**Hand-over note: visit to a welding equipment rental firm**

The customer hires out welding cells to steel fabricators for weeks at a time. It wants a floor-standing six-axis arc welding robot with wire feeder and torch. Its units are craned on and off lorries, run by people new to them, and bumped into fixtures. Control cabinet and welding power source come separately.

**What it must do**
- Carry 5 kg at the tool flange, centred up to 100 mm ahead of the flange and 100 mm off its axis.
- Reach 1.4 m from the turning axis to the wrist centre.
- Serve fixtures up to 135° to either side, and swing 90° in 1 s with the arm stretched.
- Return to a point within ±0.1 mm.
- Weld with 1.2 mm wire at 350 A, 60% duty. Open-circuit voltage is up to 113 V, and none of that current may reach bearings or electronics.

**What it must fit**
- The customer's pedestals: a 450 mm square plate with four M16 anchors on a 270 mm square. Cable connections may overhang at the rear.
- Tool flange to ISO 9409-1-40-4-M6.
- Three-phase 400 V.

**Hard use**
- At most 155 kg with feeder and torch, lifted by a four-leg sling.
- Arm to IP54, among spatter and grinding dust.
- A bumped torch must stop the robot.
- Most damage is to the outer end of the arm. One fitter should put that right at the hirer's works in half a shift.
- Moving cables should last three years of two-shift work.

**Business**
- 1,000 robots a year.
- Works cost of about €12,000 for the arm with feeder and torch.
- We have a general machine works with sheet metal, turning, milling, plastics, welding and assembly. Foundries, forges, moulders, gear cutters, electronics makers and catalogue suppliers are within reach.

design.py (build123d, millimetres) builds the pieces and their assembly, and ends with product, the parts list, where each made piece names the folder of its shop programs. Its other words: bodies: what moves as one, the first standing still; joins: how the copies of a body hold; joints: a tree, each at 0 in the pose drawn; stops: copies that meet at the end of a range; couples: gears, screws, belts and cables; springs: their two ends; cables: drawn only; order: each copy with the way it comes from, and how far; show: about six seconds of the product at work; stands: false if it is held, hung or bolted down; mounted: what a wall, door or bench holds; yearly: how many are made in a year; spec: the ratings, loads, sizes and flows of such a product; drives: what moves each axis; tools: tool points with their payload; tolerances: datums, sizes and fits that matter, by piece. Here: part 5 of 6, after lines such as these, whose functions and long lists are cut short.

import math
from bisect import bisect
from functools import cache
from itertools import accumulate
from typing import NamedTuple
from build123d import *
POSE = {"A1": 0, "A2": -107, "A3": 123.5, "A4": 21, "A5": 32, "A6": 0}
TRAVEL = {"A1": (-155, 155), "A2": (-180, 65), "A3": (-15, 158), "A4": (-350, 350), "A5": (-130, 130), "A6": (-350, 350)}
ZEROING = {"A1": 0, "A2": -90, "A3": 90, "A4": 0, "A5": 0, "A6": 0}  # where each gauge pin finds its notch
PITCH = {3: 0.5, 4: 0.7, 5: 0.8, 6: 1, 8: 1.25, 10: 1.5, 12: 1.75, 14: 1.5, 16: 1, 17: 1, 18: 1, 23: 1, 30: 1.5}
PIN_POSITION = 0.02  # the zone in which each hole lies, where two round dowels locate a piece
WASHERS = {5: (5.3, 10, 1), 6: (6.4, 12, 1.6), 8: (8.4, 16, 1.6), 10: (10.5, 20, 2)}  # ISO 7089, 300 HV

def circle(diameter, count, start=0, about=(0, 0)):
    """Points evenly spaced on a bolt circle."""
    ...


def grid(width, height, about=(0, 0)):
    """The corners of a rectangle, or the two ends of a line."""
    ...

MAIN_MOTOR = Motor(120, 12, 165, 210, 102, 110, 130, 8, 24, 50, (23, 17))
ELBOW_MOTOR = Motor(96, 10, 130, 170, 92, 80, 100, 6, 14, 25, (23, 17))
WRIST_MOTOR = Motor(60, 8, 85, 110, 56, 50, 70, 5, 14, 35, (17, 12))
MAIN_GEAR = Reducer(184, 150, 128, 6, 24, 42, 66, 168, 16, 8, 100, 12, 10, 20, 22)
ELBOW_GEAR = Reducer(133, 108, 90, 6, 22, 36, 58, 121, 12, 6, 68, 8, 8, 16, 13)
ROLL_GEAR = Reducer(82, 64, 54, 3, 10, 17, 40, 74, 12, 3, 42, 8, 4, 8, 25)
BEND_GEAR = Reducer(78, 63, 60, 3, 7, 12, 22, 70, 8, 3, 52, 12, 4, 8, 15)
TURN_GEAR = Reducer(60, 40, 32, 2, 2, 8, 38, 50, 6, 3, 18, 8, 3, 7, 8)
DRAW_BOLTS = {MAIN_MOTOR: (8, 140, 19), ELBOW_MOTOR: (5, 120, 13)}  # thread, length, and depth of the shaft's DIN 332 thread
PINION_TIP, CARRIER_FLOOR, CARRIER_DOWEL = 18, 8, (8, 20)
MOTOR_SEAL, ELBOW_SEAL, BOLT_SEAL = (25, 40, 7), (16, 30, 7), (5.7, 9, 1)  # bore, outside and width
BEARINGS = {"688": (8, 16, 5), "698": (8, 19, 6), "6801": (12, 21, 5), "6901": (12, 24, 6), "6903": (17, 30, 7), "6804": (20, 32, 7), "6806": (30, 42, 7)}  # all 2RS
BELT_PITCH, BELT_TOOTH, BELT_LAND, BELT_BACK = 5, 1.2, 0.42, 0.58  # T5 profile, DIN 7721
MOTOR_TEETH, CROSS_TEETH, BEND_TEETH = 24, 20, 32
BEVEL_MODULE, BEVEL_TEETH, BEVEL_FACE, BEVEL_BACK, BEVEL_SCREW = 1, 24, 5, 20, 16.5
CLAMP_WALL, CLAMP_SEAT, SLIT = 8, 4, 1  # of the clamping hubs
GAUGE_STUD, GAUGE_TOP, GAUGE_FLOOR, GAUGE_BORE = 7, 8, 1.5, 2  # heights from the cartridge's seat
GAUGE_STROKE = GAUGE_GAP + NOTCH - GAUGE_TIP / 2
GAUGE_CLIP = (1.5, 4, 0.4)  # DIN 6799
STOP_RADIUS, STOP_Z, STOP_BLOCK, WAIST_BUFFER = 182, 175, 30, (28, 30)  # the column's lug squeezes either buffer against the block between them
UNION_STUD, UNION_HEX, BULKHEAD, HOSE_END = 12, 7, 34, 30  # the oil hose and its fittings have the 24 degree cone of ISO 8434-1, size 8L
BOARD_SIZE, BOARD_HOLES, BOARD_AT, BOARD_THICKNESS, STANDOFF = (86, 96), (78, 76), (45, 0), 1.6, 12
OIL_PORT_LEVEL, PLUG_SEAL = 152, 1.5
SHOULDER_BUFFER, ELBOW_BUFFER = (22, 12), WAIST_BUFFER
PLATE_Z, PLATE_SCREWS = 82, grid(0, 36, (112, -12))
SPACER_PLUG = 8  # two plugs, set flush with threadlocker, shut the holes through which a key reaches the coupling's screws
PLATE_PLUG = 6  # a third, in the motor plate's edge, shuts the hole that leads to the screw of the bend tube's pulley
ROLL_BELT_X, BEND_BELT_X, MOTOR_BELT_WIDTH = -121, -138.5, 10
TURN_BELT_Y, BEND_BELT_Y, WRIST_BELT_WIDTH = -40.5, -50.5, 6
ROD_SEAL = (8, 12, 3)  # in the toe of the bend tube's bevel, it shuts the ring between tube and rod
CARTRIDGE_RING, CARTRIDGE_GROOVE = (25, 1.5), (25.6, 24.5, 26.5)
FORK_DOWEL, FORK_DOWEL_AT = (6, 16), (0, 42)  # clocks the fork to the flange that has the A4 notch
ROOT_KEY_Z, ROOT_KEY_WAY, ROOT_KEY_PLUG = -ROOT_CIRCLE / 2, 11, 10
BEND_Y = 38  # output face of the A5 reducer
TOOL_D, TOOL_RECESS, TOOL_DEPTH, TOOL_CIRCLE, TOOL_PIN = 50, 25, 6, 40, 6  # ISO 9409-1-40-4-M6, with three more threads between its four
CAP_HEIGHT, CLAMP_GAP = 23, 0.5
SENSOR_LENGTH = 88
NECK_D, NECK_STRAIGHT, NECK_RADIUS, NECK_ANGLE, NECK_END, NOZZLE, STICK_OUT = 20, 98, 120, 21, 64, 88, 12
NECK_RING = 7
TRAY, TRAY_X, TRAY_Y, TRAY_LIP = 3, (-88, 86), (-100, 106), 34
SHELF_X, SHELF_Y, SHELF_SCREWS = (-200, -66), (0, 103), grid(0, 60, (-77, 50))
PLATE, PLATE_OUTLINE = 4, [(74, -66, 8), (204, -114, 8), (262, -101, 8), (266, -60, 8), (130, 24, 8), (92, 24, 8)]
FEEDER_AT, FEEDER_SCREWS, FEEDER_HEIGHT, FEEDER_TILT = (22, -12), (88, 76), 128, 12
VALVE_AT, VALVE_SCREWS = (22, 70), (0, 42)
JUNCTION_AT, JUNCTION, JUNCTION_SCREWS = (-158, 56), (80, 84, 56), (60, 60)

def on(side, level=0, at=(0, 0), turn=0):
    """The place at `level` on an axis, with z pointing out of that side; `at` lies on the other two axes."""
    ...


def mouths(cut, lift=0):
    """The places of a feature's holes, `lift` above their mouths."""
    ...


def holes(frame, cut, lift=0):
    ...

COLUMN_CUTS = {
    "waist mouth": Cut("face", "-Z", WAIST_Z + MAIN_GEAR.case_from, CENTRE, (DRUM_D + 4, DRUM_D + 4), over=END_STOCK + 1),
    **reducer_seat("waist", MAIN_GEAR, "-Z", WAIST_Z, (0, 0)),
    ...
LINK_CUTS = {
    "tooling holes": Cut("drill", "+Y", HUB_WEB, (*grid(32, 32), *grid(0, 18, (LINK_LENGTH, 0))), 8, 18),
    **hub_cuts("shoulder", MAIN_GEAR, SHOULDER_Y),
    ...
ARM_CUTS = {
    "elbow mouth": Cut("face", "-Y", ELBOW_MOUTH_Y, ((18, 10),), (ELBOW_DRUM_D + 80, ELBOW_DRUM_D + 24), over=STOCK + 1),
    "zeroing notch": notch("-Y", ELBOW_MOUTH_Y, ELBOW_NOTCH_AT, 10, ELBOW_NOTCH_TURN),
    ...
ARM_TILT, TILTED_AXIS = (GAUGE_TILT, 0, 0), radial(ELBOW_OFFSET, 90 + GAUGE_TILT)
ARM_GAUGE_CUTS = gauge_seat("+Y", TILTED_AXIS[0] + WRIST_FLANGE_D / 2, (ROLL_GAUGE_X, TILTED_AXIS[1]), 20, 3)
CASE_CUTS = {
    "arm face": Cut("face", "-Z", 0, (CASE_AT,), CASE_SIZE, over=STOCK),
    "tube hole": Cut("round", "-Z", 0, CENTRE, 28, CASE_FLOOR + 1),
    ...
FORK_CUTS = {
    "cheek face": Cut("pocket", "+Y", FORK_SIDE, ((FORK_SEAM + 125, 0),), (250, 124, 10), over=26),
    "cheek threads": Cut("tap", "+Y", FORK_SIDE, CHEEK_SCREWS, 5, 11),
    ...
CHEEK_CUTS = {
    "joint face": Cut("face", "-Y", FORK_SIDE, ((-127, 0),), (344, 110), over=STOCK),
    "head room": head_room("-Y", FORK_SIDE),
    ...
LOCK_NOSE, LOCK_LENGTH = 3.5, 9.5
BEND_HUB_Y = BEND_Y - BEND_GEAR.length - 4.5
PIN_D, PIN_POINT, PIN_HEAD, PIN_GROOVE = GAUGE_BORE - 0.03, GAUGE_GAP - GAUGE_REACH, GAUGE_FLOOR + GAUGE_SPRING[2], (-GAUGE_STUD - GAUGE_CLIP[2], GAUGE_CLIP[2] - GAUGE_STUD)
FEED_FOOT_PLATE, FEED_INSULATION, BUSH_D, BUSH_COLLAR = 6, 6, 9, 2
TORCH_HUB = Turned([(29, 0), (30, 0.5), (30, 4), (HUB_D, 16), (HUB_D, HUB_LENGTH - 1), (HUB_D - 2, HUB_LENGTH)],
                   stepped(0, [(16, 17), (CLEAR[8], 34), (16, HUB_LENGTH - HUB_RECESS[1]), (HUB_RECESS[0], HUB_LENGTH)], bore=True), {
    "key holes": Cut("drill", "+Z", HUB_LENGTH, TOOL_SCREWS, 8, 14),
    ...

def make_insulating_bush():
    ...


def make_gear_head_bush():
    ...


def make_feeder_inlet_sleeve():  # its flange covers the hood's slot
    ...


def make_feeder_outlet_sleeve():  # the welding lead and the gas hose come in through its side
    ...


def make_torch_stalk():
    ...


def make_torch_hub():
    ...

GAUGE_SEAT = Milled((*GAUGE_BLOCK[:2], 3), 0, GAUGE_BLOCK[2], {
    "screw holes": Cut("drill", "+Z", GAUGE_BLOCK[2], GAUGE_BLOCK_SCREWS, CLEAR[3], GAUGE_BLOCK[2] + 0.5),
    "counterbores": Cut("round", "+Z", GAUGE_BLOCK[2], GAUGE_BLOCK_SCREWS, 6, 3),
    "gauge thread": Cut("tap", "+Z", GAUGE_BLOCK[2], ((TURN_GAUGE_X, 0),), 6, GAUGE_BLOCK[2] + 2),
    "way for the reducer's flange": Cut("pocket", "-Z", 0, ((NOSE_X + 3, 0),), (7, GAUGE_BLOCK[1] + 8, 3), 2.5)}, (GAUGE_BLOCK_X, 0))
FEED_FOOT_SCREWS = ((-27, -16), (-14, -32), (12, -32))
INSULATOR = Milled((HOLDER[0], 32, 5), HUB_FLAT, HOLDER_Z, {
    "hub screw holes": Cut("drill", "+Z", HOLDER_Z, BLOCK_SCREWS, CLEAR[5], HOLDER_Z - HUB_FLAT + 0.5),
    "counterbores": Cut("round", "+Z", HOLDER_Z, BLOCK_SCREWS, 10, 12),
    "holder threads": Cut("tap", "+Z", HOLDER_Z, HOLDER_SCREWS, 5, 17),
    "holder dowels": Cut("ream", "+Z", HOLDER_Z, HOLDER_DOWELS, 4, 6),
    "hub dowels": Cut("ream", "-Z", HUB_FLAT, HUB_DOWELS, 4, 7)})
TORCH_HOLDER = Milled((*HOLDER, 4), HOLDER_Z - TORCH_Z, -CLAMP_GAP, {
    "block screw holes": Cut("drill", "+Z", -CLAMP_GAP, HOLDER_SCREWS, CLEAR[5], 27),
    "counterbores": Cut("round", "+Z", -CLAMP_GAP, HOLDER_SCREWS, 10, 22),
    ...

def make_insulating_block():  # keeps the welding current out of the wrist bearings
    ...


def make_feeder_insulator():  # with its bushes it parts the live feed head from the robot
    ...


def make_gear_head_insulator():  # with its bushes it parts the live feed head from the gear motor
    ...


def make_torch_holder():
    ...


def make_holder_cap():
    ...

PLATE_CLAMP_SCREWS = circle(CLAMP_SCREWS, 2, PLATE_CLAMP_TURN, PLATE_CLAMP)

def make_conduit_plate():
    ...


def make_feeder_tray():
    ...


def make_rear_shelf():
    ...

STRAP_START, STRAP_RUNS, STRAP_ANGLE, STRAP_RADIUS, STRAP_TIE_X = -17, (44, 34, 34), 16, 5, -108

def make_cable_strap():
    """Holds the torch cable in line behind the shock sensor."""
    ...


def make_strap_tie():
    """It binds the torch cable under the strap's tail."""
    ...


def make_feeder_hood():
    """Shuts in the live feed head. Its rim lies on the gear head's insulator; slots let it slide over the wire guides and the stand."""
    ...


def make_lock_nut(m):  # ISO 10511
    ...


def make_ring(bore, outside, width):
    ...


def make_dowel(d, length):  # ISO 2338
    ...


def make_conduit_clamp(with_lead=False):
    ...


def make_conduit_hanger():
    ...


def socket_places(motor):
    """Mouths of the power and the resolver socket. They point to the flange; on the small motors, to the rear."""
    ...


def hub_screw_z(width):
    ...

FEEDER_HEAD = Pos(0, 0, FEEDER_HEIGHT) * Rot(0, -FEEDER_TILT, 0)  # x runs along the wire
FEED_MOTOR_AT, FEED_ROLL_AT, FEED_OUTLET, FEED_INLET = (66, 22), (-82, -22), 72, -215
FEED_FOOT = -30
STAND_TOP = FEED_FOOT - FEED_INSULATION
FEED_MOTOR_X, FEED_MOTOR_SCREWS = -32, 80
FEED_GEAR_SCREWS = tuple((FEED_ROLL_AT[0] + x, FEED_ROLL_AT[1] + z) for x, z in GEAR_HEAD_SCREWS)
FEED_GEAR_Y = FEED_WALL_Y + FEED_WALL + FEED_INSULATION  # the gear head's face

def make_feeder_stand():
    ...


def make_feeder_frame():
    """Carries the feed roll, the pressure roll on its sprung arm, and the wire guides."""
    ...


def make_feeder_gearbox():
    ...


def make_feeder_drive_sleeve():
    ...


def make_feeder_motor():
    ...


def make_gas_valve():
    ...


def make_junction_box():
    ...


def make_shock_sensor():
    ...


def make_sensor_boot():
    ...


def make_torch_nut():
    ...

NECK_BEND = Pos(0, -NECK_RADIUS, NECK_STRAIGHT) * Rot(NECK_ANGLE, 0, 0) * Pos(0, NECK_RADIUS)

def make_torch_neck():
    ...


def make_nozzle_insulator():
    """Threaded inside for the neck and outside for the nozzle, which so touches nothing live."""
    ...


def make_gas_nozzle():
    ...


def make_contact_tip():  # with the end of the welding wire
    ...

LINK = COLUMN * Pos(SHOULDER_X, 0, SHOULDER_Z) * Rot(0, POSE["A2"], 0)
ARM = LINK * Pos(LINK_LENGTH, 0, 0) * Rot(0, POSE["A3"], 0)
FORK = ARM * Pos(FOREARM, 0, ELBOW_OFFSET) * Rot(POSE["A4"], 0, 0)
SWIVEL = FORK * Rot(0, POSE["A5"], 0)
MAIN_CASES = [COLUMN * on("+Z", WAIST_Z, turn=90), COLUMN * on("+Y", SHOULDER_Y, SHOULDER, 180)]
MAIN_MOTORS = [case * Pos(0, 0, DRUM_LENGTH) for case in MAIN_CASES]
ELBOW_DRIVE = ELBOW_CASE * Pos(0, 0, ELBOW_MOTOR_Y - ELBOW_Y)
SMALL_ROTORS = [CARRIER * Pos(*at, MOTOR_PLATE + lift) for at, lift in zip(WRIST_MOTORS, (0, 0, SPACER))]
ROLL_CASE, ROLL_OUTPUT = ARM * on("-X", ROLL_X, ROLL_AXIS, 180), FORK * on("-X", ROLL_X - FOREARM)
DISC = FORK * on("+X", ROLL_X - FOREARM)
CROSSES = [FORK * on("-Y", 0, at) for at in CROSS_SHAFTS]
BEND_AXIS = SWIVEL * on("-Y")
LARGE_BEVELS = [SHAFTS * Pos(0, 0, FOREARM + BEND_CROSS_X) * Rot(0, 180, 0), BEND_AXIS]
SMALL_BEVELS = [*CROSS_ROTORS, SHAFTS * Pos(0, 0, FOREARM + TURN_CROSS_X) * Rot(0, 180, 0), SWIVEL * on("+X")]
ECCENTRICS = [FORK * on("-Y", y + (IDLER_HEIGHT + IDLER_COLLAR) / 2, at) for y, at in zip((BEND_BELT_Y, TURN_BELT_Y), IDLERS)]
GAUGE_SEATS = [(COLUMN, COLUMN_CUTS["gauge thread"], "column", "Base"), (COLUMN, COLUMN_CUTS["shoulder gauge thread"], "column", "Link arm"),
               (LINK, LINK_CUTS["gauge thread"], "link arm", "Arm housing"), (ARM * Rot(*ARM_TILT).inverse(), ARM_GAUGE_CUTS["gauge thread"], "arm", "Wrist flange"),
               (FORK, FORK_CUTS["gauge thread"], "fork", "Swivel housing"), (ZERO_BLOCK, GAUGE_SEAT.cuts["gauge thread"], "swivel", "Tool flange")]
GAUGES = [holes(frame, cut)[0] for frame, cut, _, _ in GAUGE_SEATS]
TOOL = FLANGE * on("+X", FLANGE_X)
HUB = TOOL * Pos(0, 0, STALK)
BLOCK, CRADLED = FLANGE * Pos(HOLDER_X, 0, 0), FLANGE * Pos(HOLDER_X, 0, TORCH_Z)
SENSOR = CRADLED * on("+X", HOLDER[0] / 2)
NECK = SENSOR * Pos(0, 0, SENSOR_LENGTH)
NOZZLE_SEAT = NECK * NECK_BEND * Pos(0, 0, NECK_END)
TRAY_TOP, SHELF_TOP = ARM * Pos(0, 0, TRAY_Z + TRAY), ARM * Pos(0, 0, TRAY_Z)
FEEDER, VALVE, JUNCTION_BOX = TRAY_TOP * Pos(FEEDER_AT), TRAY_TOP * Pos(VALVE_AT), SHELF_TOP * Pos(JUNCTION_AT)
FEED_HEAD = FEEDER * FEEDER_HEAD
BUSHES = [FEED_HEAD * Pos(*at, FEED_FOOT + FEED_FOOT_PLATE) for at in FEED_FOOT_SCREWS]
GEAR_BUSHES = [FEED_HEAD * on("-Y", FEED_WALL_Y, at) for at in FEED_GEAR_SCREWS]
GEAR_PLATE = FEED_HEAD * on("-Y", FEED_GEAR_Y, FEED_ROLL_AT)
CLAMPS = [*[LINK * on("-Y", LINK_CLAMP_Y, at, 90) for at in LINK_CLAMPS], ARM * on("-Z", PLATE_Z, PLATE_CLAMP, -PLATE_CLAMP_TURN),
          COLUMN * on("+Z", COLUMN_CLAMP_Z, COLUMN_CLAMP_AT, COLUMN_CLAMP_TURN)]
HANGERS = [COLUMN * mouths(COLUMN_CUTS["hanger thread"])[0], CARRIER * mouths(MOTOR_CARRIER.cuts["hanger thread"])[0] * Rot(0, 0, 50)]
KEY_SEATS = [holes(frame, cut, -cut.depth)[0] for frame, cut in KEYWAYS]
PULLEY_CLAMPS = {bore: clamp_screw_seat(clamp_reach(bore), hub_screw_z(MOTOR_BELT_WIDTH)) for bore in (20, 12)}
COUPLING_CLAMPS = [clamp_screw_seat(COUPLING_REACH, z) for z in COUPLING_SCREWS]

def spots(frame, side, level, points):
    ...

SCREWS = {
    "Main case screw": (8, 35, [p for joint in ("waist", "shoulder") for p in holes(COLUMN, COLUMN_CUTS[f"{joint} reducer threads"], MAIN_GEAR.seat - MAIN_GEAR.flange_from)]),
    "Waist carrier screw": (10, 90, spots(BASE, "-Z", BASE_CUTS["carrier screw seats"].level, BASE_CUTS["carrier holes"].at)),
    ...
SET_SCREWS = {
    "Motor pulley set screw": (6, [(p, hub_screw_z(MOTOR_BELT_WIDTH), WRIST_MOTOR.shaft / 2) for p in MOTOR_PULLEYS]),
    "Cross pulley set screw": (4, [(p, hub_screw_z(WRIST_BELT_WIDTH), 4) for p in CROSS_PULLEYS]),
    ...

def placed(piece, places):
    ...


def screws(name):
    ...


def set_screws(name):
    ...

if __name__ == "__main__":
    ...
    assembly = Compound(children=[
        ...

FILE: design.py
        TOOL * make_torch_stalk(),  # Torch stalk-1
        HUB * make_torch_hub(),  # Torch hub-1
        BLOCK * make_insulating_block(),  # Insulating block-1
        CRADLED * make_torch_holder(),  # Torch holder-1
        CRADLED * make_holder_cap(),  # Holder cap-1
        *placed(make_dowel(4, 12), [*holes(HUB, TORCH_HUB.cuts["block dowels"], -6), *holes(BLOCK, INSULATOR.cuts["holder dowels"], -6),
                                    *holes(CRADLED, TORCH_HOLDER.cuts["sensor dowel"], -13.5)]),  # Torch dowel
        CRADLED * Pos(0, 0, CAP_HEIGHT) * make_cable_strap(),  # Cable strap-1
        CRADLED * on("+X", STRAP_TIE_X) * make_strap_tie(),  # Strap tie-1
        SENSOR * make_shock_sensor(),  # Shock sensor-1
        SENSOR * make_sensor_boot(),  # Sensor boot-1
        NECK * make_torch_nut(),  # Torch nut-1
        NECK * make_torch_neck(),  # Torch neck-1
        NECK * Pos(0, 0, 34) * make_ring(NECK_D - 0.08, 25, NECK_RING),  # Torch insulator-1
        NOZZLE_SEAT * make_nozzle_insulator(),  # Nozzle insulator-1
        NOZZLE_SEAT * make_gas_nozzle(),  # Gas nozzle-1
        NOZZLE_SEAT * make_contact_tip(),  # Contact tip-1
        TRAY_TOP * make_feeder_tray(),  # Feeder tray-1
        SHELF_TOP * make_rear_shelf(),  # Rear shelf-1
        FEEDER * make_feeder_stand(),  # Feeder stand-1
        FEED_HEAD * Pos(0, 0, FEED_FOOT) * make_feeder_insulator(),  # Feeder insulator-1
        *placed(make_insulating_bush(), BUSHES),  # Insulating bush
        *[bush * Pos(0, 0, BUSH_COLLAR) * make_ring(*WASHERS[6]) for bush in BUSHES],  # Bush washer
        FEED_HEAD * make_feeder_frame(),  # Feeder frame-1
        FEED_HEAD * on("-Y", FEED_GEAR_Y, FEED_ROLL_AT) * make_gear_head_insulator(),  # Gear head insulator-1
        *placed(make_gear_head_bush(), GEAR_BUSHES),  # Gear head bush
        *[bush * Pos(0, 0, BUSH_COLLAR) * make_ring(*WASHERS[5]) for bush in GEAR_BUSHES],  # Gear head washer
        FEED_HEAD * on("+Y", 0, FEED_ROLL_AT) * make_feeder_drive_sleeve(),  # Feeder drive sleeve-1
        FEED_HEAD * make_feeder_gearbox(),  # Feeder gearbox-1
        FEED_HEAD * on("+X", FEED_MOTOR_X, FEED_MOTOR_AT) * make_feeder_motor(),  # Feeder motor-1
        FEED_HEAD * on("+X") * make_feeder_inlet_sleeve(),  # Feeder inlet sleeve-1
        FEED_HEAD * on("+X") * make_feeder_outlet_sleeve(),  # Feeder outlet sleeve-1
        GEAR_PLATE * Pos(0, 0, FEED_INSULATION) * make_feeder_hood(),  # Feeder hood-1
        VALVE * make_gas_valve(),  # Gas valve-1
        JUNCTION_BOX * make_junction_box(),  # Junction box-1
        *placed(make_lock_nut(6), [*spots(SHELF_TOP, "-Z", -TRAY, SHELF_SCREWS), *spots(FEEDER, "-Z", -TRAY, grid(*FEEDER_SCREWS))]),  # Tray nut
        *placed(make_lock_nut(4), spots(VALVE, "-Z", -TRAY, grid(*VALVE_SCREWS))),  # Valve nut
        ARM * Pos(0, 0, PLATE_Z) * make_conduit_plate(),  # Conduit plate-1
        *placed(make_conduit_clamp(True), CLAMPS[:2]),  # Link clamp
        *placed(make_conduit_clamp(), CLAMPS[2:]),  # Conduit clamp
        *placed(make_lock_nut(5), spots(ARM, "+Z", PLATE_Z + PLATE, PLATE_CLAMP_SCREWS)),  # Clamp nut
        *placed(make_conduit_hanger(), HANGERS),  # Conduit hanger
        *screws("Main case screw"),  # Main case screw
        *screws("Waist carrier screw"),  # Waist carrier screw
        *screws("Shoulder carrier screw"),  # Shoulder carrier screw
        *screws("Main draw bolt"),  # Main draw bolt
        *screws("Main motor screw"),  # Main motor screw
        *screws("Elbow case screw"),  # Elbow case screw
        *screws("Elbow carrier screw"),  # Elbow carrier screw
        *screws("Elbow draw bolt"),  # Elbow draw bolt
        *screws("Elbow motor screw"),  # Elbow motor screw
        *screws("Hub cover screw"),  # Hub cover screw
        *screws("Cable guide screw"),  # Cable guide screw
        *screws("Sleeve tie screw"),  # Sleeve tie screw
        *screws("Service cover screw"),  # Service cover screw
        *screws("Box screw"),  # Box screw
        *screws("Box lid screw"),  # Box lid screw
        *screws("Cable entry screw"),  # Cable entry screw
        *screws("Base earth screw"),  # Base earth screw
        *screws("Link earth screw"),  # Link earth screw
        *screws("Board screw"),  # Board screw
        *screws("Motor connector screw"),  # Motor connector screw
        *screws("Data connector screw"),  # Data connector screw
        *screws("Earth stud"),  # Earth stud
        *screws("Belt housing screw"),  # Belt housing screw
        *screws("Motor plate screw"),  # Motor plate screw
        *screws("Wrist motor screw"),  # Wrist motor screw
        *screws("Spacer screw"),  # Spacer screw
        *screws("Belt lid screw"),  # Belt lid screw
        *screws("Hub clamp screw"),  # Hub clamp screw
        *screws("Wrist root screw"),  # Wrist root screw
        *screws("Roll case screw"),  # Roll case screw
        *screws("Roll output screw"),  # Roll output screw
        *screws("Fork screw"),  # Fork screw
        *screws("Cartridge screw"),  # Cartridge screw
        *screws("Cheek screw"),  # Cheek screw
        *screws("Bend case screw"),  # Bend case screw
        *screws("Bend output screw"),  # Bend output screw
        *screws("Bend pulley screw"),  # Bend pulley screw
        *screws("Bend idler screw"),  # Bend idler screw
        *screws("Turn idler screw"),  # Turn idler screw
        *screws("Gauge block screw"),  # Gauge block screw
        *screws("Wrist cover screw"),  # Wrist cover screw
        *screws("Turn case screw"),  # Turn case screw
        *screws("Tool flange screw"),  # Tool flange screw
        *screws("Stalk screw"),  # Stalk screw
        *screws("Torch hub screw"),  # Torch hub screw
        *screws("Block screw"),  # Block screw
        *screws("Holder screw"),  # Holder screw
        *screws("Holder cap screw"),  # Holder cap screw
        *screws("Strap screw"),  # Strap screw
        *screws("Tray screw"),  # Tray screw
        *screws("Shelf screw"),  # Shelf screw
        *screws("Feeder screw"),  # Feeder screw
        *screws("Feeder head screw"),  # Feeder head screw
        *screws("Feeder gear screw"),  # Feeder gear screw
        *screws("Feeder motor screw"),  # Feeder motor screw
        *screws("Feeder hood screw"),  # Feeder hood screw
        *screws("Valve screw"),  # Valve screw
        *screws("Junction box screw"),  # Junction box screw
        *screws("Conduit plate screw"),  # Conduit plate screw
        *screws("Link clamp screw"),  # Link clamp screw
        *screws("Plate clamp screw"),  # Plate clamp screw
        *screws("Column clamp screw"),  # Column clamp screw
        *screws("Hanger screw"),  # Hanger screw
        *set_screws("Motor pulley set screw"),  # Motor pulley set screw
        *set_screws("Cross pulley set screw"),  # Cross pulley set screw
        *set_screws("Bevel set screw"),  # Bevel set screw
        *set_screws("Wave generator set screw"),  # Wave generator set screw
        *set_screws("Torch hub set screw"),  # Torch hub set screw
    ])


# ================================================================ product
ORANGE, CREAM, BLACK = "#e8691c paint", "#ded9a8 paint", "black paint"
A356, ALUMINIUM, C45, SHEET_STEEL = "aluminium A356", "aluminium 6061-T6", "steel C45", "steel DC01"  # the foundry delivers A356 in temper T6


def point(frame, *at):
    return [round(v, 3) for v in (frame * Pos(*at or (0, 0, 0))).position]


def way(frame, side="+Z"):
    """A direction of a frame: a side's name or a vector."""
    local = Plane(on(side)).z_dir if isinstance(side, str) else Vector(side).normalized()
    return [round(v, 6) for v in (frame * Pos(local)).position - frame.position]


def copies(name, first=1, last=None):
    """The names of a run of copies; all of them for a screw."""
    return [f"{name}-{k}" for k in range(first, (last or len(SCREWS[name][2])) + 1)]


def thread(place, d, length, male=False, pitch=None):
    return {"male": male, "d": d, "pitch": pitch or PITCH[d], "from": point(place), "to": point(place, 0, 0, length)}


def made(name, material, finish, *tapped, tilt=(0, 0, 0), male=None):
    threads = [thread(place, cut.size, -cut.depth) for cut in tapped for place in holes(Rot(*tilt).inverse(), cut)] + ([thread(*male, True)] if male else [])
    return {name: {"folder": name.lower().replace(" ", "_"), "material": material, "finish": finish, **({"threads": threads} if threads else {})}}


def bought(name, grams, finish="steel", material="steel", **more):
    return {"bought": name, "grams": grams, "finish": finish, "material": material, **more}


DIAMOND_PIN = "diamond dowel pin {} x {}, hardened and ground, shank m6"
MOTOR_PARTS = ("stator", "rotor", "brake", "resolver", "shaft seal")


def motor_pieces(size, motor, rating, grams):
    name = f"AC servo motor {motor.square} square, keyed shaft {motor.shaft} x {motor.shaft_length}, {rating}, 400 V, with 24 V holding brake, resolver and winding sensor"
    if motor == MAIN_MOTOR:
        name += ", oil-tight flange with fkm shaft seal {} x {} x {}".format(*MOTOR_SEAL)
    looks = [(BLACK, "aluminium"), ("steel", "steel"), ("blackened steel", "steel"), ("copper", "steel"), ("black rubber", "rubber")]
    pieces = {f"{size} motor {part}": bought(name, g, *look) for part, g, look in zip(MOTOR_PARTS, grams, looks)}
    pieces[f"{size} motor stator"]["threads"] = [thread(place, socket, 10, True, 1) for place, socket in zip(socket_places(motor), motor.sockets)]
    if motor in DRAW_BOLTS:
        m, _, depth = DRAW_BOLTS[motor]
        pieces[f"{size} motor rotor"]["threads"] = [thread(Pos(0, 0, -motor.shaft_length), m, depth)]
    return pieces


def reducer_pieces(parts, gear, name, grams, hub_screw=None):
    pieces = {part: bought(name, g, finish) for part, g, finish in zip(parts, grams, ("grey steel", "bright steel", "bright steel"))}
    pieces[parts[1]]["threads"] = [thread(Pos(at), gear.out_screw, gear.out_depth) for at in circle(gear.out_circle, gear.out_screws)]
    if gear == MAIN_GEAR:
        pieces[parts[1]]["threads"].append(thread(Location(), 14, CARRIER_FLOOR))
    if hub_screw:
        pieces[parts[2]]["threads"] = [thread(on("+X", 4, (0, hub_screw)), 4, 3.5)]
    return pieces


def clamp_thread(seat):
    return thread(seat * Pos(0, 0, -CLAMP_SEAT - SLIT / 2), 3, -7)


def pulley_piece(teeth, width, bore, grams, wall=0):
    hub, tapped = ("keyed hub", thread(on("+X", bore / 2, (0, hub_screw_z(width))), 4, wall)) if wall else ("clamping hub", clamp_thread(PULLEY_CLAMPS[bore]))
    return bought(f"timing pulley T5, {teeth} teeth with zero gap, {width} mm belt, bore {bore}, {hub}", grams, "aluminium", "aluminium", threads=[tapped])


def belt_piece(width, teeth, grams):
    return bought(f"timing belt T5, {width} wide, endless, {teeth * BELT_PITCH} long, {teeth} teeth", grams, "grey rubber", "rubber", flexible=True)


def bevel_piece(bore, grams, **more):
    return bought(f"mitre bevel gear, module {BEVEL_MODULE}, {BEVEL_TEETH} teeth, case-hardened, bore {bore}", grams, "blackened steel", **more)


MAIN_PARTS, ELBOW_PARTS = [[f"{size} reducer {part}" for part in ("case", "carrier", "pinion")] for size in ("Main", "Elbow")]
ROLL_PARTS, BEND_PARTS, TURN_PARTS = [[f"{axis} reducer case", f"{axis} reducer output", f"{axis} wave generator"] for axis in ("Roll", "Bend", "Turn")]
TORCH = "air-cooled MIG/MAG robot torch 350 A, 1.2 mm wire"
SHOCK_SENSOR = "torch shock sensor with 24 V break contact"
GEAR_HEAD = "worm gear head for the wire feeder, 22 m/min, with insulated output shaft"
ROD_BEARING, ROD_BEARING_PARTS = "drawn cup needle bearing HK0808, 8 x 12 x 8", ["Rod needle bearing cup", "Rod needle bearing needles"]

PIECES = {
    **made("Base", "ductile iron", ORANGE),
    **made("Connector box", A356, BLACK),
    **made("Connector lid", SHEET_STEEL, "zinc steel"),
    **made("Lid gasket", "rubber NBR", "black rubber"),
    **made("Resolver board", "FR4", "green plastic"),
    **made("Rotating column", A356, ORANGE, COLUMN_CUTS["gauge thread"], COLUMN_CUTS["shoulder gauge thread"]),
    **made("Cable guide", "acetal (POM)", "black plastic"),
    **made("Link arm", A356, ORANGE, LINK_CUTS["gauge thread"]),
    **made("Shoulder cover", SHEET_STEEL, ORANGE),
    **made("Elbow cover", SHEET_STEEL, ORANGE),
    **made("Arm housing", A356, ORANGE, ARM_GAUGE_CUTS["gauge thread"], tilt=ARM_TILT),
    **made("Gauge cartridge", "stainless steel 303", "stainless steel", male=(Location(), 6, -GAUGE_STUD)),
    **made("Gauge pin", "stainless steel 420", "stainless steel"),
    **made("Gauge spring", "stainless steel 304", "stainless steel"),
    **made("Belt housing", A356, BLACK),
    **made("Belt lid", SHEET_STEEL, BLACK),
    **made("Motor plate", ALUMINIUM, BLACK),
    **made("Motor spacer", ALUMINIUM, BLACK),
    **made("Roll tube", C45, "steel"),
    **made("Bend tube", C45, "steel"),
    **made("Bend tube tail", C45, "steel"),
    **made("Turn rod", "hardened shaft steel", "steel"),
    **made("Wrist root housing", ALUMINIUM, "aluminium"),
    **made("Wrist flange", "aluminium 7075-T6", "aluminium"),
    **made("Bearing spacer", ALUMINIUM, "aluminium"),
    **made("Bearing lock ring", C45, "steel", male=(Pos(0, 0, LOCK_NOSE), 18, LOCK_LENGTH - LOCK_NOSE)),
    **made("Wrist fork", A356, ORANGE, FORK_CUTS["gauge thread"], FORK_CUTS["lock ring thread"]),
    **made("Wrist cheek", A356, ORANGE),
    **made("Wrist cover", A356, ORANGE),
    **made("Cover gasket", "rubber NBR", "#8fc7a8 plastic"),
    **made("Gauge block", ALUMINIUM, ORANGE, GAUGE_SEAT.cuts["gauge thread"]),
    **made("Bevel cartridge", ALUMINIUM, "aluminium"),
    **made("Cross shaft", C45, "steel"),
    **made("Idler eccentric", C45, "steel"),
    **made("Swivel housing", A356, ORANGE),
    **made("Pulley sleeve", C45, "steel"),
    **made("Bend shaft", C45, "steel"),
    **made("Bend pulley", "aluminium 7075-T6", "aluminium"),
    **made("Tool flange", "alloy steel 42CrMo4", "nickel"),
    **made("Torch stalk", C45, "nickel"),
    **made("Torch hub", ALUMINIUM, "aluminium"),
    **made("Insulating block", "phenolic laminate", "#2e2422 plastic"),
    **made("Torch holder", ALUMINIUM, "aluminium"),
    **made("Holder cap", ALUMINIUM, "aluminium"),
    **made("Cable strap", "structural steel S355", "zinc steel"),
    **made("Feeder tray", SHEET_STEEL, CREAM),
    **made("Rear shelf", SHEET_STEEL, CREAM),
    **made("Feeder insulator", "phenolic laminate", "#2e2422 plastic"),
    **made("Insulating bush", "phenolic laminate", "#2e2422 plastic"),
    **made("Conduit plate", "mild steel S235", "#34363f paint"),
    **made("Gear head insulator", "phenolic laminate", "#2e2422 plastic"),
    **made("Gear head bush", "phenolic laminate", "#2e2422 plastic"),
    **made("Feeder inlet sleeve", "phenolic laminate", "#2e2422 plastic"),
    **made("Feeder outlet sleeve", "phenolic laminate", "#2e2422 plastic"),
    **made("Feeder hood", "ABS", "black plastic"),
    **made("Service cover", SHEET_STEEL, ORANGE),
    **motor_pieces("Main", MAIN_MOTOR, "1.5 kW, 4.7 N m", (4900, 1600, 800, 200, 10)),
    **motor_pieces("Elbow", ELBOW_MOTOR, "0.8 kW, 2 N m", (2800, 800, 450, 150)),
    **motor_pieces("Wrist", WRIST_MOTOR, "0.4 kW, 0.64 N m", (900, 250, 200, 50)),
    **reducer_pieces(MAIN_PARTS, MAIN_GEAR, "cycloidal reducer, two stages, 121 to 1, 600 N m, with angular contact main bearings and lip seal", (3000, 5900, 700)),
    **reducer_pieces(ELBOW_PARTS, ELBOW_GEAR, "cycloidal reducer, two stages, 105 to 1, 245 N m, with angular contact main bearings and lip seal", (1400, 2400, 230)),
    **reducer_pieces(ROLL_PARTS, ROLL_GEAR, "strain wave reducer, hollow unit 17, 80 to 1, 22 N m, with crossed roller bearing and lip seals", (700, 150, 110)),
    **reducer_pieces(BEND_PARTS, BEND_GEAR, "strain wave reducer, flat unit 17, 50 to 1, 16 N m, with crossed roller bearing and lip seal", (290, 210, 30), BEND_Y - BEND_HUB_Y),
    **reducer_pieces(TURN_PARTS, TURN_GEAR, "strain wave reducer, shaft unit 14, 50 to 1, 7 N m, with crossed roller bearing and lip seal", (370, 60, 25)),

    "Main reducer O-ring": {"bought": "ORING 152x2"},
    "Main motor O-ring": {"bought": "ORING 112x2"},
    "Elbow reducer O-ring": {"bought": "ORING 109.5x1.5"},
    "Cartridge O-ring": {"bought": "ORING {}x{}".format(*CARTRIDGE_RING)},
    "Rod seal": bought("rotary shaft seal G {} x {} x {}, single lip, nbr".format(*ROD_SEAL), 0.4, "black rubber", "rubber"),
    "Key way plug": {"bought": f"ISO4026 M{ROOT_KEY_PLUG}x{ROOT_KEY_PLUG}"},
    "Spacer plug": {"bought": f"ISO4026 M{SPACER_PLUG}x{SPACER_PLUG}"},
    "Motor plate plug": {"bought": f"ISO4026 M{PLATE_PLUG}x{PLATE_PLUG}"},
    "Elbow shaft seal": bought("rotary shaft seal {} x {} x {}, type A, nbr".format(*ELBOW_SEAL), 6, "black rubber", "rubber"),
    "Draw bolt seal": bought("bonded sealing washer for M5, steel with nbr lip, {} x {} x {}".format(*BOLT_SEAL), 0.3, "zinc steel"),
    "Oil plug": bought("screw plug DIN908 M14x1.5, steel, hexagon socket 6", 18, ORANGE, threads=[thread(Location(), 14, -12, True)]),
    "Plug sealing ring": bought("copper sealing washer DIN7603 A 14 x 18 x 1.5", 1.3, "copper", "copper"),
    "Taper plug": bought("taper screw plug DIN906 M14x1.5, steel, hexagon socket 7", 10, ORANGE, threads=[thread(Location(), 14, -10, True)]),
    "Drain union": bought("straight stud union 8L, M14 x 1.5, for 8 mm oil hose", 35, "nickel", "brass",
                          threads=[thread(Location(), 14, -CARRIER_FLOOR - PLUG_SEAL, True), thread(Pos(0, 0, UNION_HEX), 14, UNION_STUD, True)]),
    "Drain valve": bought("self-closing oil drain valve on a bulkhead stud 8L, M14 x 1.5", 65, "nickel", "brass", threads=[thread(Location(), 14, -BULKHEAD, True)]),
    "Hose nut": bought("swaged hose end 8L with O-ring cone and swivel nut M14 x 1.5, for 8 mm oil hose", 30, "zinc steel", threads=[thread(Location(), 14, -8)]),
    "Twin sleeve tie": bought("wide screw-on saddle M5 with a cable tie 4.8 wide", 4, "black plastic", "PA6"),
    "Sleeve tie": bought("screw-on saddle M5 with a cable tie 4.8 wide", 2, "black plastic", "PA6"),
    "Strap tie": bought("cable tie 4.8 x 200, nylon, 220 N", 1, "black plastic", "PA6", flexible=True),
    **{f"{name} buffer": bought("polyurethane stop buffer {} x {} on a steel stud M8".format(*size), grams, "white plastic", threads=[thread(Location(), 8, -11, True)])
       for name, size, grams in (("Waist", WAIST_BUFFER, 35), ("Stop", SHOULDER_BUFFER, 14), ("Elbow", ELBOW_BUFFER, 35))},
    **{f"Bearing {size} {ring} ring": {"bought": f"BEARING {size}"} for size in BEARINGS if size != "6806" for ring in ("inner", "outer")},
    **{f"Bearing 6806 {ring} ring": bought("sealed thin section bearing 6806, 30 x 42 x 7", 13) for ring in ("inner", "outer")},
    "Needle bearing": bought("drawn cup needle bearing HK1210, 12 x 16 x 10", 5),
    "Tube needle bearing": bought("drawn cup needle bearing HK1512, 15 x 21 x 12", 11),
    "Rod needle bearing cup": bought(ROD_BEARING, 1.49, "bright steel", "case-hardened sheet steel"),
    "Rod needle bearing needles": bought(ROD_BEARING, 1.22, "bright steel", "bearing steel 100Cr6 needles in a steel cage"),
    "Rod coupling": bought("metal bellows coupling with clamping hubs, 4.5 N m, bores 8 and 14", 45, "aluminium", "aluminium", threads=[clamp_thread(seat) for seat in COUPLING_CLAMPS]),
    "Motor pulley": pulley_piece(MOTOR_TEETH, MOTOR_BELT_WIDTH, WRIST_MOTOR.shaft, 42, 6),
    "Roll tube pulley": pulley_piece(MOTOR_TEETH, MOTOR_BELT_WIDTH, 20, 40),
    "Bend tube pulley": pulley_piece(MOTOR_TEETH, MOTOR_BELT_WIDTH, 12, 43),
    "Cross pulley": pulley_piece(CROSS_TEETH, WRIST_BELT_WIDTH, 8, 24, 4),
    "Motor belt": belt_piece(MOTOR_BELT_WIDTH, 54, 6),
    "Bend belt": belt_piece(WRIST_BELT_WIDTH, 126, 9),
    "Turn belt": belt_piece(WRIST_BELT_WIDTH, 96, 7),
    "Shaft bevel gear": bevel_piece("8 with keyway", 24, threads=[thread(on("+X", 4, (0, BEVEL_SCREW)), 4, 6.2)]),
    "Tube bevel gear": bevel_piece("12 with two flats, round for 3 at the toe", 19),
    "Parallel key": bought("parallel key DIN6885 A 2 x 2 x 8", 0.25),
    "Shaft shim": bought("bearing shim 8 x 10.5 x 0.5", 0.15),
    "Sleeve shim": bought("bearing shim 12 x 14.5 x 0.5", 0.2),
    "Seat shim": bought("bearing shim 12 x 15 x 0.5", 0.25),
    "Rod collar": bought("ground bearing spacer 8 x 10.5 x 5", 1.4),
    "Tube collar": bought("ground bearing spacer 12 x 14.5 x 5", 2),
    "Idler spacer": bought("steel round spacer M4 x 10, plain, outside 10", 5, "zinc steel"),
    "Gauge clip": {"bought": f"DIN6799 {GAUGE_CLIP[0]}", "flexible": True},
    "Shoulder washer": {"bought": "ISO7089 M10"},
    "Elbow washer": {"bought": "ISO7089 M8"},
    "Bush washer": {"bought": "ISO7089 M6"},
    "Gear head washer": {"bought": "ISO7089 M5"},
    "Earth lock washer": bought("serrated lock washer DIN6798 A 8.4", 0.8, "zinc steel"),
    "Bonding washer": bought("serrated lock washer DIN6798 A 6.4", 0.4, "zinc steel"),
    "Cable entry gland": bought("split multi-cable gland with strain relief, IP54", 60, "black plastic", "PA6"),
    "Bend pulley washer": bought("large washer ISO7093 M3, 3.2 x 9 x 0.8", 0.3, "zinc steel"),
    "Large motor plug": bought("keyed M23 motor plug, 630 V 20 A", 110, "nickel", "zinc", threads=[thread(Location(), 23, 11)]),
    "Small motor plug": bought("keyed M17 motor plug, 630 V 9 A", 45, "nickel", "zinc", threads=[thread(Location(), 17, 11)]),
    "Large signal plug": bought("M17 resolver plug, 12 contacts, signal coding, 60 V", 42, "nickel", "zinc", threads=[thread(Location(), 17, 11)]),
    "Small signal plug": bought("M12 resolver plug, 8 contacts, A-coded, screened, 30 V", 22, "nickel", "zinc", threads=[thread(Location(), 12, 11, pitch=1)]),
    "Motor connector": bought("rectangular bulkhead connector, size 24B, six modules of 6 contacts and an earthed frame, 500 V 16 A", 340, "grey paint", "aluminium"),
    "Data connector": bought("M23 flange connector, 17 contacts, 24 V and data", 40, "nickel", "zinc"),
    "Standoff": bought("brass board pillar M3, 12 high, with a stud of 6", 2.6, "brass", "brass",
                       threads=[thread(Location(), 3, -6, True), thread(Pos(0, 0, STANDOFF), 3, -7)]),
    "Conduit clamp": bought("conduit support for corrugated tube 36", 35, "black plastic", "PA6"),
    "Link clamp": bought("conduit support for corrugated tube 36, with a ring for a cable of 16", 45, "black plastic", "PA6"),
    "Conduit hanger": bought("conduit ring with eye for corrugated tube 36", 16, "black plastic", "PA6"),
    "Shock sensor": bought(SHOCK_SENSOR, 620, "aluminium", "aluminium", threads=[thread(Pos(0, 0, SENSOR_LENGTH), 30, 12, True)]),
    "Sensor boot": bought(SHOCK_SENSOR, 120, "black rubber", "rubber"),
    "Torch nut": bought(TORCH, 240, "nickel", "brass", threads=[thread(Pos(0, 0, 1), 30, 14)]),
    "Torch neck": bought(TORCH, 400, "nickel", "copper",
                         threads=[thread(NECK_BEND * Pos(0, 0, NECK_END), 12, 14, True, 1), thread(NECK_BEND * Pos(0, 0, NECK_END + 40), 8, -13)]),
    "Torch insulator": bought("insulating ring for a torch neck of 20", 3, "white plastic", "PTFE"),
    "Nozzle insulator": bought("threaded insulating sleeve for a screw-on gas nozzle", 7, "white plastic", "PPS-GF40",
                               threads=[thread(Location(), 12, 14, pitch=1), thread(Location(), 16, 14, True)]),
    "Gas nozzle": bought("screw-on gas nozzle, conical, 13 mm mouth", 100, "#8a7868 paint", "copper", threads=[thread(Location(), 16, 16)]),
    "Contact tip": bought("contact tip M8 for 1.2 mm wire", 22, "copper", "copper", threads=[thread(Pos(0, 0, 30), 8, 10, True)]),
    "Feeder stand": bought("pedestal for the wire feeder, 12 degrees", 600, "#625c57 paint", "aluminium", threads=[thread(FEEDER_HEAD * Pos(*at, STAND_TOP), 6, -12) for at in FEED_FOOT_SCREWS]),
    "Feeder frame": bought("wire feed head with feed roll and sprung pressure roll, 1.2 mm wire", 1200, "#74706c paint", "aluminium"),
    "Feeder gearbox": bought(GEAR_HEAD, 900, "#c9c4c0 paint", "aluminium", threads=[
        *[thread(on("+Y", FEED_GEAR_Y, at), 5, 12) for at in FEED_GEAR_SCREWS], *[thread(on("-X", FEED_MOTOR_X, at), 4, 10) for at in grid(0, FEED_MOTOR_SCREWS, FEED_MOTOR_AT)]]),
    "Feeder drive sleeve": bought(GEAR_HEAD, 5, "black plastic", "PA6-GF30"),
    "Feeder motor": bought("wire feed motor 42 V 80 W", 1200, BLACK),
    "Gas valve": bought("shielding gas solenoid valve 2/2, 24 V 6 W", 260, "#858070 paint", "brass"),
    "Junction box": bought("junction box for feeder, gas valve and shock sensor, IP65", 260, "#c4bdb6 plastic", "ABS",
                           threads=[thread(Pos(at), 4, 11) for at in grid(*JUNCTION_SCREWS)]),
    "Dowel": {"bought": "ISO2338 4x12"},
    "Torch dowel": {"bought": "ISO2338 4x12"},
    "Carrier dowel": bought(DIAMOND_PIN.format(*CARRIER_DOWEL), 6),
    "Motor plate dowel": {"bought": "ISO2338 3x12"},
    "Motor plate diamond pin": bought(DIAMOND_PIN.format(3, 12), 0.5),
    "Fork dowel": bought(DIAMOND_PIN.format(*FORK_DOWEL), 3),
    "Flange pin": bought(DIAMOND_PIN.format(TOOL_PIN, 12), 2),
    **{f"{name} nut": {"bought": f"ISO4032 M{m}"} for name, m in (("Motor connector", 4), ("Data connector", 3), ("Earth", 8))},
    **{f"{name} nut": {"bought": f"ISO10511 M{m}"} for name, m in (("Tray", 6), ("Valve", 4), ("Clamp", 5))},
    **{name: {"bought": f"ISO4762 M{m}x{length}", "finish": "zinc steel"} for name, (m, length, _) in SCREWS.items()},
    **{name: {"bought": f"ISO4026 M4x{length}"} for name, (length, _) in SET_SCREWS.items()},
}


def one(*names):
    return [f"{name}-1" for name in names]


def every(*names):
    return [copy for name in names for copy in copies(name)]


def motor(size, k=1, turning=True):
    return [f"{size} motor {part}-{k}" for part in MOTOR_PARTS if f"{size} motor {part}" in PIECES and (turning or part != "rotor")]


def inner(size, k=1):
    return f"Bearing {size} inner ring-{k}"


def outer(size, k=1):
    return f"Bearing {size} outer ring-{k}"


def gauge(*numbers):
    return [f"Gauge {part}-{k}" for k in numbers for part in ("cartridge", "spring")]


def plugs(first, last):
    return [*copies("Oil plug", first, last), *copies("Plug sealing ring", first, last)]


BODIES = {
    "base": ["Base-1"],
    "column": [*one("Rotating column", "Cable guide", "Conduit hanger", "Hanger screw"), *gauge(1, 2), *plugs(1, 4), *copies("Main reducer case", 1, 2),
               *copies("Main reducer O-ring", 1, 2), *copies("Main motor O-ring", 1, 2), *motor("Main", 1, False), *motor("Main", 2, False),
               *copies("Large motor plug", 1, 2), *copies("Large signal plug", 1, 2), "Conduit clamp-2", "Twin sleeve tie-2", "Sleeve tie-2", "Sleeve tie screw-2", "Sleeve tie screw-4",
               *every("Main case screw", "Main motor screw", "Cable guide screw", "Column clamp screw")],
    "link arm": [*one("Link arm", "Shoulder cover", "Elbow cover", "Elbow reducer carrier", "Taper plug"), "Main reducer carrier-2", "Bonding washer-2", *gauge(3),
                 *copies("Stop buffer", 1, 2), *copies("Elbow buffer", 1, 2), *copies("Link clamp", 1, 2), *copies("Carrier dowel", 2, 3),
                 *copies("Shoulder washer", 1, MAIN_GEAR.out_screws), *copies("Elbow washer", 1, ELBOW_GEAR.out_screws),
                 *every("Shoulder carrier screw", "Elbow carrier screw", "Hub cover screw", "Link clamp screw", "Link earth screw")],
    "arm": [*one("Arm housing", "Elbow reducer case", "Elbow reducer O-ring", "Elbow shaft seal", "Belt housing", "Belt lid", "Motor plate", "Motor spacer",
                 "Wrist root housing", "Roll reducer case", "Feeder tray", "Rear shelf", "Feeder stand", "Feeder insulator", "Feeder frame", "Feeder gearbox",
                 "Gear head insulator", "Feeder drive sleeve", "Feeder motor", "Feeder inlet sleeve", "Feeder outlet sleeve", "Feeder hood", "Gas valve", "Junction box", "Conduit plate", "Conduit clamp"),
            *motor("Elbow", 1, False), *[copy for k in (1, 2, 3) for copy in motor("Wrist", k, False)], *plugs(5, 6), *gauge(4),
            "Conduit hanger-2", "Hanger screw-2", *one("Motor plate dowel", "Motor plate diamond pin", "Motor plate plug"), *copies("Insulating bush", 1, 3), *copies("Bush washer", 1, 3),
            outer("6804"), *copies("Dowel", 1, 2), *copies("Motor belt", 1, 2), *copies("Spacer plug", 1, 2), *copies("Gear head bush", 1, 4), *copies("Gear head washer", 1, 4),
            "Large motor plug-3", "Large signal plug-3", *copies("Small motor plug", 1, 3), *copies("Small signal plug", 1, 3),
            *copies("Tray nut", 1, 6), *copies("Valve nut", 1, 2), *copies("Clamp nut", 1, 2), *copies("Plate clamp screw"),
            *every("Elbow case screw", "Elbow motor screw", "Belt housing screw", "Motor plate screw", "Wrist motor screw", "Spacer screw", "Belt lid screw",
                   "Wrist root screw", "Roll case screw", "Tray screw", "Shelf screw", "Feeder screw", "Feeder head screw", "Feeder gear screw", "Valve screw",
                   "Feeder motor screw", "Feeder hood screw", "Junction box screw", "Conduit plate screw")],
    "fork": [*one("Wrist fork", "Wrist cheek", "Wrist cover", "Cover gasket", "Wrist flange", "Bearing spacer", "Bearing lock ring", "Roll reducer output",
                  "Bend reducer output", "Bend belt", "Turn belt", "Idler spacer", "Seat shim", "Fork dowel", "Key way plug"), *gauge(5), *plugs(7, 7), *copies("Taper plug", 2, 3),
             *copies("Bevel cartridge", 1, 2), *copies("Cartridge O-ring", 1, 2), *copies("Idler eccentric", 1, 2), *copies("Dowel", 3, 4),
             outer("6801"), outer("688"), outer("6806"), *[outer("698", k) for k in (1, 2, 3, 4)], inner("6903", 1), inner("6903", 2),
             *every("Roll output screw", "Fork screw", "Cartridge screw", "Cheek screw", "Bend output screw", "Bend idler screw", "Turn idler screw", "Wrist cover screw")],
    "swivel": [*one("Swivel housing", "Bend reducer case", "Turn reducer case", "Gauge block"), *gauge(6), "Taper plug-4", inner("6806"), outer("6901", 1), outer("6901", 2),
               *every("Bend case screw", "Turn case screw", "Gauge block screw")],
    "flange": [*one("Tool flange", "Turn reducer output", "Flange pin", "Torch stalk", "Torch hub", "Torch hub set screw", "Insulating block", "Torch holder",
                    "Holder cap", "Cable strap", "Strap tie", "Shock sensor", "Sensor boot", "Torch nut", "Torch neck", "Torch insulator", "Nozzle insulator", "Gas nozzle", "Contact tip"),
               *copies("Torch dowel", 1, 5),
               *every("Tool flange screw", "Stalk screw", "Torch hub screw", "Block screw", "Holder screw", "Holder cap screw", "Strap screw")],
    **{f"A{k} rotor": [f"Main motor rotor-{k}", f"Main reducer pinion-{k}", f"Main draw bolt-{k}"] for k in (1, 2)},
    "A3 rotor": one("Elbow motor rotor", "Elbow reducer pinion", "Draw bolt seal", "Elbow draw bolt"),
    "A4 rotor": one("Wrist motor rotor", "Motor pulley", "Motor pulley set screw"),
    "A4 tube": [*one("Roll tube", "Roll tube pulley", "Hub clamp screw", "Roll wave generator", "Needle bearing", "Tube needle bearing"), inner("6804")],
    "A5 rotor": ["Wrist motor rotor-2", "Motor pulley-2", "Motor pulley set screw-2"],
    "A5 tube": [*one("Bend tube", "Bend tube tail", "Bend tube pulley", "Tube bevel gear", "Tube collar", "Rod seal", *ROD_BEARING_PARTS), "Hub clamp screw-2", inner("6801")],
    "A5 cross shaft": [*one("Cross shaft", "Cross pulley", "Shaft bevel gear", "Shaft shim", "Bevel set screw", "Cross pulley set screw", "Parallel key"), "Parallel key-3",
                       inner("698", 1), inner("698", 2)],
    "A5 idler": [outer("6903", 1)],
    "A5 input": [*one("Bend shaft", "Bend pulley", "Bend pulley washer", "Bend pulley screw", "Bend wave generator", "Wave generator set screw"), "Parallel key-7", inner("688", 2)],
    "A6 rotor": ["Wrist motor rotor-3", *one("Rod coupling", "Turn rod", "Rod collar"), *copies("Hub clamp screw", 3, 4), "Shaft bevel gear-3", "Bevel set screw-3",
                 "Parallel key-5", inner("688")],
    "A6 cross shaft": ["Cross shaft-2", "Cross pulley-2", "Shaft bevel gear-2", "Shaft shim-2", "Bevel set screw-2", "Cross pulley set screw-2", "Parallel key-2", "Parallel key-4",
                       inner("698", 3), inner("698", 4)],
    "A6 idler": [outer("6903", 2)],
    "A6 sleeve": [*one("Pulley sleeve", "Sleeve shim"), "Tube bevel gear-2", inner("6901", 1), inner("6901", 2), outer("688", 2)],
    "A6 input": ["Turn wave generator-1", "Shaft bevel gear-4", "Shaft shim-3", "Bevel set screw-4", "Parallel key-6"],
    **{f"{axis} gauge": [f"Gauge pin-{k}", f"Gauge clip-{k}"] for k, axis in enumerate(ZEROING, 1)},
}

# Bearing, its housing and its shaft. Inner rings slide on with retaining compound; shoulders, hubs and spacers hold the rings along the axis.
# The roll tube alone is greased and stays free to slide in its ring, so that the warm arm can grow and the wrist can be drawn out.
BEARING_FITS = [("6804", 1, "Arm housing-1", None), ("6801", 1, "Wrist fork-1", "Bend tube-1"), ("688", 1, "Wrist fork-1", "Turn rod-1"),
                ("688", 2, "Pulley sleeve-1", "Bend shaft-1"), ("6806", 1, "Wrist fork-1", "Swivel housing-1"),
                *[("6901", k, "Swivel housing-1", "Pulley sleeve-1") for k in (1, 2)],
                *[("698", k, f"Bevel cartridge-{(k + 1) // 2}", f"Cross shaft-{(k + 1) // 2}") for k in (1, 2, 3, 4)]]
# What each pair of dowels is pressed into
DOWEL_SEATS = {"Dowel": (4, "Arm housing", "Wrist fork"), "Motor plate dowel": (1, "Belt housing"), "Motor plate diamond pin": (1, "Belt housing"),
               "Torch dowel": (5, "Torch hub", "Insulating block", "Torch holder"), "Flange pin": (1, "Tool flange"), "Fork dowel": (1, "Wrist flange")}
JOINS = [*[[outer(size, k), housing, "press"] for size, k, housing, _ in BEARING_FITS],
         *[[inner(size, k), shaft, "press" if shaft == "Turn rod-1" else "glue"] for size, k, _, shaft in BEARING_FITS if shaft],  # the ground rod is a push fit with compound
         *[[inner("6903", k), f"Idler eccentric-{k}", "press"] for k in (1, 2)],
         *[[f"{name}-{k + 1}", f"{seats[k // 2]}-1", "press"] for name, (count, *seats) in DOWEL_SEATS.items() for k in range(count)],
         *[[f"Carrier dowel-{k}", seat, "press"] for k, seat in enumerate(one("Base", "Link arm", "Link arm"), 1)],
         *[[*one(*pair), "press"] for pair in (("Needle bearing", "Roll tube"), ("Tube needle bearing", "Roll tube"), ("Rod needle bearing cup", "Bend tube"),
                                               ("Bend tube", "Bend tube tail"), ("Rod seal", "Tube bevel gear"), ("Elbow shaft seal", "Arm housing"), ("Torch insulator", "Torch neck"))],
         *[[*one(*pair), "clamp"] for pair in (("Shock sensor", "Holder cap"), ("Roll tube", "Roll tube pulley"), ("Bend tube tail", "Bend tube pulley"), ("Turn rod", "Rod coupling"))],
         ["Wrist motor rotor-3", "Rod coupling-1", "clamp"], ["Strap tie-1", "Cable strap-1", "tie"],
         ["Feeder inlet sleeve-1", "Feeder frame-1", "glue"], ["Feeder outlet sleeve-1", "Feeder frame-1", "glue"],
         ["Roll wave generator-1", "Roll tube-1", "glue"], ["Tube bevel gear-1", "Bend tube-1", "glue"], ["Tube bevel gear-2", "Pulley sleeve-1", "glue"]]


def true_positions(cuts, *names):
    """The close positions of a piece's dowel holes."""
    return {"features": [{"at": point(place), "d": cut.size, "position": PIN_POSITION} for cut in map(cuts.get, names) for place in mouths(cut, -cut.depth / 4)]}


TOLERANCES = {
    "Arm housing": true_positions(ARM_CUTS, "case dowels"),
    "Belt housing": true_positions(CASE_CUTS, "dowel holes"),
    "Wrist fork": true_positions(FORK_CUTS, "cheek dowels"),
    "Wrist cheek": true_positions(CHEEK_CUTS, "dowel holes"),
    "Torch hub": true_positions(TORCH_HUB.cuts, "block dowels"),
    "Insulating block": true_positions(INSULATOR.cuts, "hub dowels", "holder dowels"),
    "Torch holder": true_positions(TORCH_HOLDER.cuts, "block dowels"),
}


def hinge(name, carrier, frame, body=None):
    travel = {"range": [end - POSE[name] for end in TRAVEL[name]]} if name in TRAVEL else {}
    return {"name": name, "type": "hinge", "on": carrier, "moves": body or name, "at": point(frame), "axis": way(frame), **travel}


JOINTS = [
    hinge("A1", "base", MAIN_CASES[0], "column"),
    hinge("A2", "column", LINK * on("+Y"), "link arm"),
    hinge("A3", "link arm", ARM * on("+Y"), "arm"),
    hinge("A4", "arm", DISC, "fork"),
    hinge("A5", "fork", SWIVEL * on("+Y"), "swivel"),
    hinge("A6", "swivel", TOOL, "flange"),
    hinge("A1 rotor", "column", MAIN_MOTORS[0]),
    hinge("A2 rotor", "column", MAIN_MOTORS[1]),
    hinge("A3 rotor", "arm", ELBOW_DRIVE),
    hinge("A4 tube", "arm", ROLL_CASE),
    hinge("A4 rotor", "arm", SMALL_ROTORS[0]),
    hinge("A5 input", "fork", BEND_AXIS),
    hinge("A5 cross shaft", "fork", CROSSES[0]),
    hinge("A5 tube", "fork", LARGE_BEVELS[0]),
    hinge("A5 rotor", "arm", SMALL_ROTORS[1]),
    hinge("A6 input", "swivel", SMALL_BEVELS[3]),
    hinge("A6 sleeve", "swivel", BEND_AXIS),
    hinge("A6 cross shaft", "fork", CROSSES[1]),
    hinge("A6 rotor", "fork", SMALL_BEVELS[2]),
    hinge("A5 idler", "fork", ECCENTRICS[0]),
    hinge("A6 idler", "fork", ECCENTRICS[1]),
]
STOPS, SPRINGS = [], []
for k, (axis, place, (_, _, body, notched)) in enumerate(zip(ZEROING, GAUGES, GAUGE_SEATS), 1):
    pin, turn = f"{axis} gauge", ZEROING[axis] - POSE[axis]
    JOINTS.append({"name": pin, "type": "slide", "on": body, "moves": pin, "at": point(place), "axis": way(place, "-Z"), "range": [0, GAUGE_STROKE],
                   **({"after": {axis: turn}} if turn else {})})
    STOPS += [{"joint": pin, "at": 0, "between": [f"Gauge clip-{k}", f"Gauge cartridge-{k}"]}, {"joint": pin, "at": GAUGE_STROKE, "between": [f"Gauge pin-{k}", f"{notched}-1"]}]
    SPRINGS.append({"copy": f"Gauge spring-{k}", "from": [body, point(place, 0, 0, GAUGE_FLOOR)], "to": [pin, point(place, 0, 0, PIN_HEAD)]})


def couple(follows, drive, follower, driver, **how):
    return {"follows": follows, "drive": drive, "between": [follower, driver], **how}


# The wrist is coupled: with the other motors still, a turn of A4 moves A5 by 1/81.6 and A6 by 1/50 of it, and a turn of A5 moves A6 by 1/50.
# The controller adds those turns to the motors. Each couple below has one driver, so it counts a shaft's turns from the link that carries its bearings
COUPLES = [
    couple("A1 rotor", "A1", "Main reducer pinion-1", "Main reducer carrier-1", ratio=-121, unit=True),
    couple("A2 rotor", "A2", "Main reducer pinion-2", "Main reducer carrier-2", ratio=121, unit=True),
    couple("A3 rotor", "A3", "Elbow reducer pinion-1", "Elbow reducer carrier-1", ratio=-105, unit=True),
    couple("A4 tube", "A4", "Roll wave generator-1", "Roll reducer output-1", ratio=80, unit=True),
    couple("A4 rotor", "A4 tube", "Motor pulley-1", "Roll tube pulley-1", belt="Motor belt-1"),
    couple("A5 input", "A5", "Bend wave generator-1", "Bend reducer case-1", ratio=-51, unit=True),
    couple("A5 cross shaft", "A5 input", "Cross pulley-1", "Bend pulley-1", belt="Bend belt-1", ratio=BEND_TEETH / CROSS_TEETH),
    couple("A5 tube", "A5 cross shaft", "Tube bevel gear-1", "Shaft bevel gear-1", ratio=-1),
    couple("A5 rotor", "A5 tube", "Motor pulley-2", "Bend tube pulley-1", belt="Motor belt-2"),
    couple("A6 input", "A6", "Turn wave generator-1", "Turn reducer output-1", ratio=-50, unit=True),
    couple("A6 sleeve", "A6 input", "Tube bevel gear-2", "Shaft bevel gear-4", ratio=-1),
    couple("A6 cross shaft", "A6 sleeve", "Cross pulley-2", "Pulley sleeve-1", belt="Turn belt-1", ratio=1),
    couple("A6 rotor", "A6 cross shaft", "Shaft bevel gear-3", "Shaft bevel gear-2", ratio=-1),
    couple("A5 idler", "A5 cross shaft", outer("6903", 1), "Cross pulley-1", belt="Bend belt-1", crossed=True),
    couple("A6 idler", "A6 cross shaft", outer("6903", 2), "Cross pulley-2", belt="Turn belt-1", crossed=True),
]


def drive(joint, size, k, rated, peak, speed, **more):
    return {"joint": joint, "by": motor(size, k)[:2], "rated": rated, "peak": peak, "speed": speed, "brake": True, **more}


# A1 to A3: motor torque x ratio x 0.8; A4 to A6: what the strain wave units bear
DRIVES = [drive("A1", "Main", 1, 450, 1000, 154), drive("A2", "Main", 2, 450, 1000, 154), drive("A3", "Elbow", 1, 165, 400, 228),
          drive("A4", "Wrist", 1, 22, 43, 343), drive("A5", "Wrist", 2, 16, 34, 384, **{"with": "A4"}), drive("A6", "Wrist", 3, 7, 23, 721, **{"with": "A4"})]


def put(names, frame=None, side="+Z", travel=60):
    """One step: the copies come from that side of a frame."""
    return {"put": [names] if isinstance(names, str) else names, **({"from": way(frame, side), "travel": travel} if frame else {})}


def fasten(name, first=1, last=None):
    _, length, places = SCREWS[name]
    return put(copies(name, first, last), places[first - 1], travel=length + 70)


def lock(name, k=1):
    return put(f"{name}-{k}", SET_SCREWS[name][1][k - 1][0], "+X", 80)


def belt_on(name):
    return {"put": [name], "in_place": "wound"}  # the endless belt is flexed over its pulleys


def bearing(size, k, frame, side, travel=60):
    return put([inner(size, k), outer(size, k)], frame, side, travel)


def moved(name, *moves):
    """One step of several moves (frame, side, length), from the copy's place outward."""
    return {"put": [name], "path": [[length * v for v in way(frame, side)] for frame, side, length in moves]}


def dropped_on(name, lift=None):
    """It comes in through the fork's window and slides back onto its shaft."""
    return moved(name, *([(lift, "+Z", 3)] if lift else []), (FORK, "+X", 17), (FORK, "+Y", 90))


def keyed(k):
    return put(f"Parallel key-{k}", KEY_SEATS[k - 1], travel=30)


def gauge_steps(k):
    place = GAUGES[k - 1]
    return [{"group": f"gauge {k}", "steps": [put(f"Gauge cartridge-{k}"), put(f"Gauge spring-{k}", place), put(f"Gauge pin-{k}", place), put(f"Gauge clip-{k}", place, "-X")]},
            put(f"@gauge {k}", place)]


def idler_steps(k, screw):
    return [{"group": f"idler {k}", "steps": [put(f"Idler eccentric-{k}"), bearing("6903", k, FORK, "-Y")]}, put(f"@idler {k}", FORK, "-Y"), fasten(screw)]


def cartridge_steps(k):
    cross = CROSSES[k - 1]
    return [{"group": f"cartridge {k}", "steps": [
        put(f"Bevel cartridge-{k}"), put(f"Cartridge O-ring-{k}", cross, "-Z"),
        bearing("698", 2 * k - 1, cross, "-Z"), bearing("698", 2 * k, cross, "+Z"), put(f"Cross shaft-{k}", cross),
        put(f"Shaft shim-{k}", cross, "-Z"), keyed(k), put(f"Shaft bevel gear-{k}", cross, "-Z"), lock("Bevel set screw", k),
        keyed(k + 2), put(f"Cross pulley-{k}", cross), lock("Cross pulley set screw", k)]},
        put(f"@cartridge {k}", cross), fasten("Cartridge screw", 4 * k - 3, 4 * k)]


def belt_motor_steps(k):
    return [{"group": f"wrist motor {k}", "steps": [put(motor("Wrist", k)), put(f"Motor pulley-{k}", ARM, "+X"), lock("Motor pulley set screw", k)]},
            put(f"@wrist motor {k}", ARM, "-X"), fasten("Wrist motor screw", 4 * k - 3, 4 * k)]
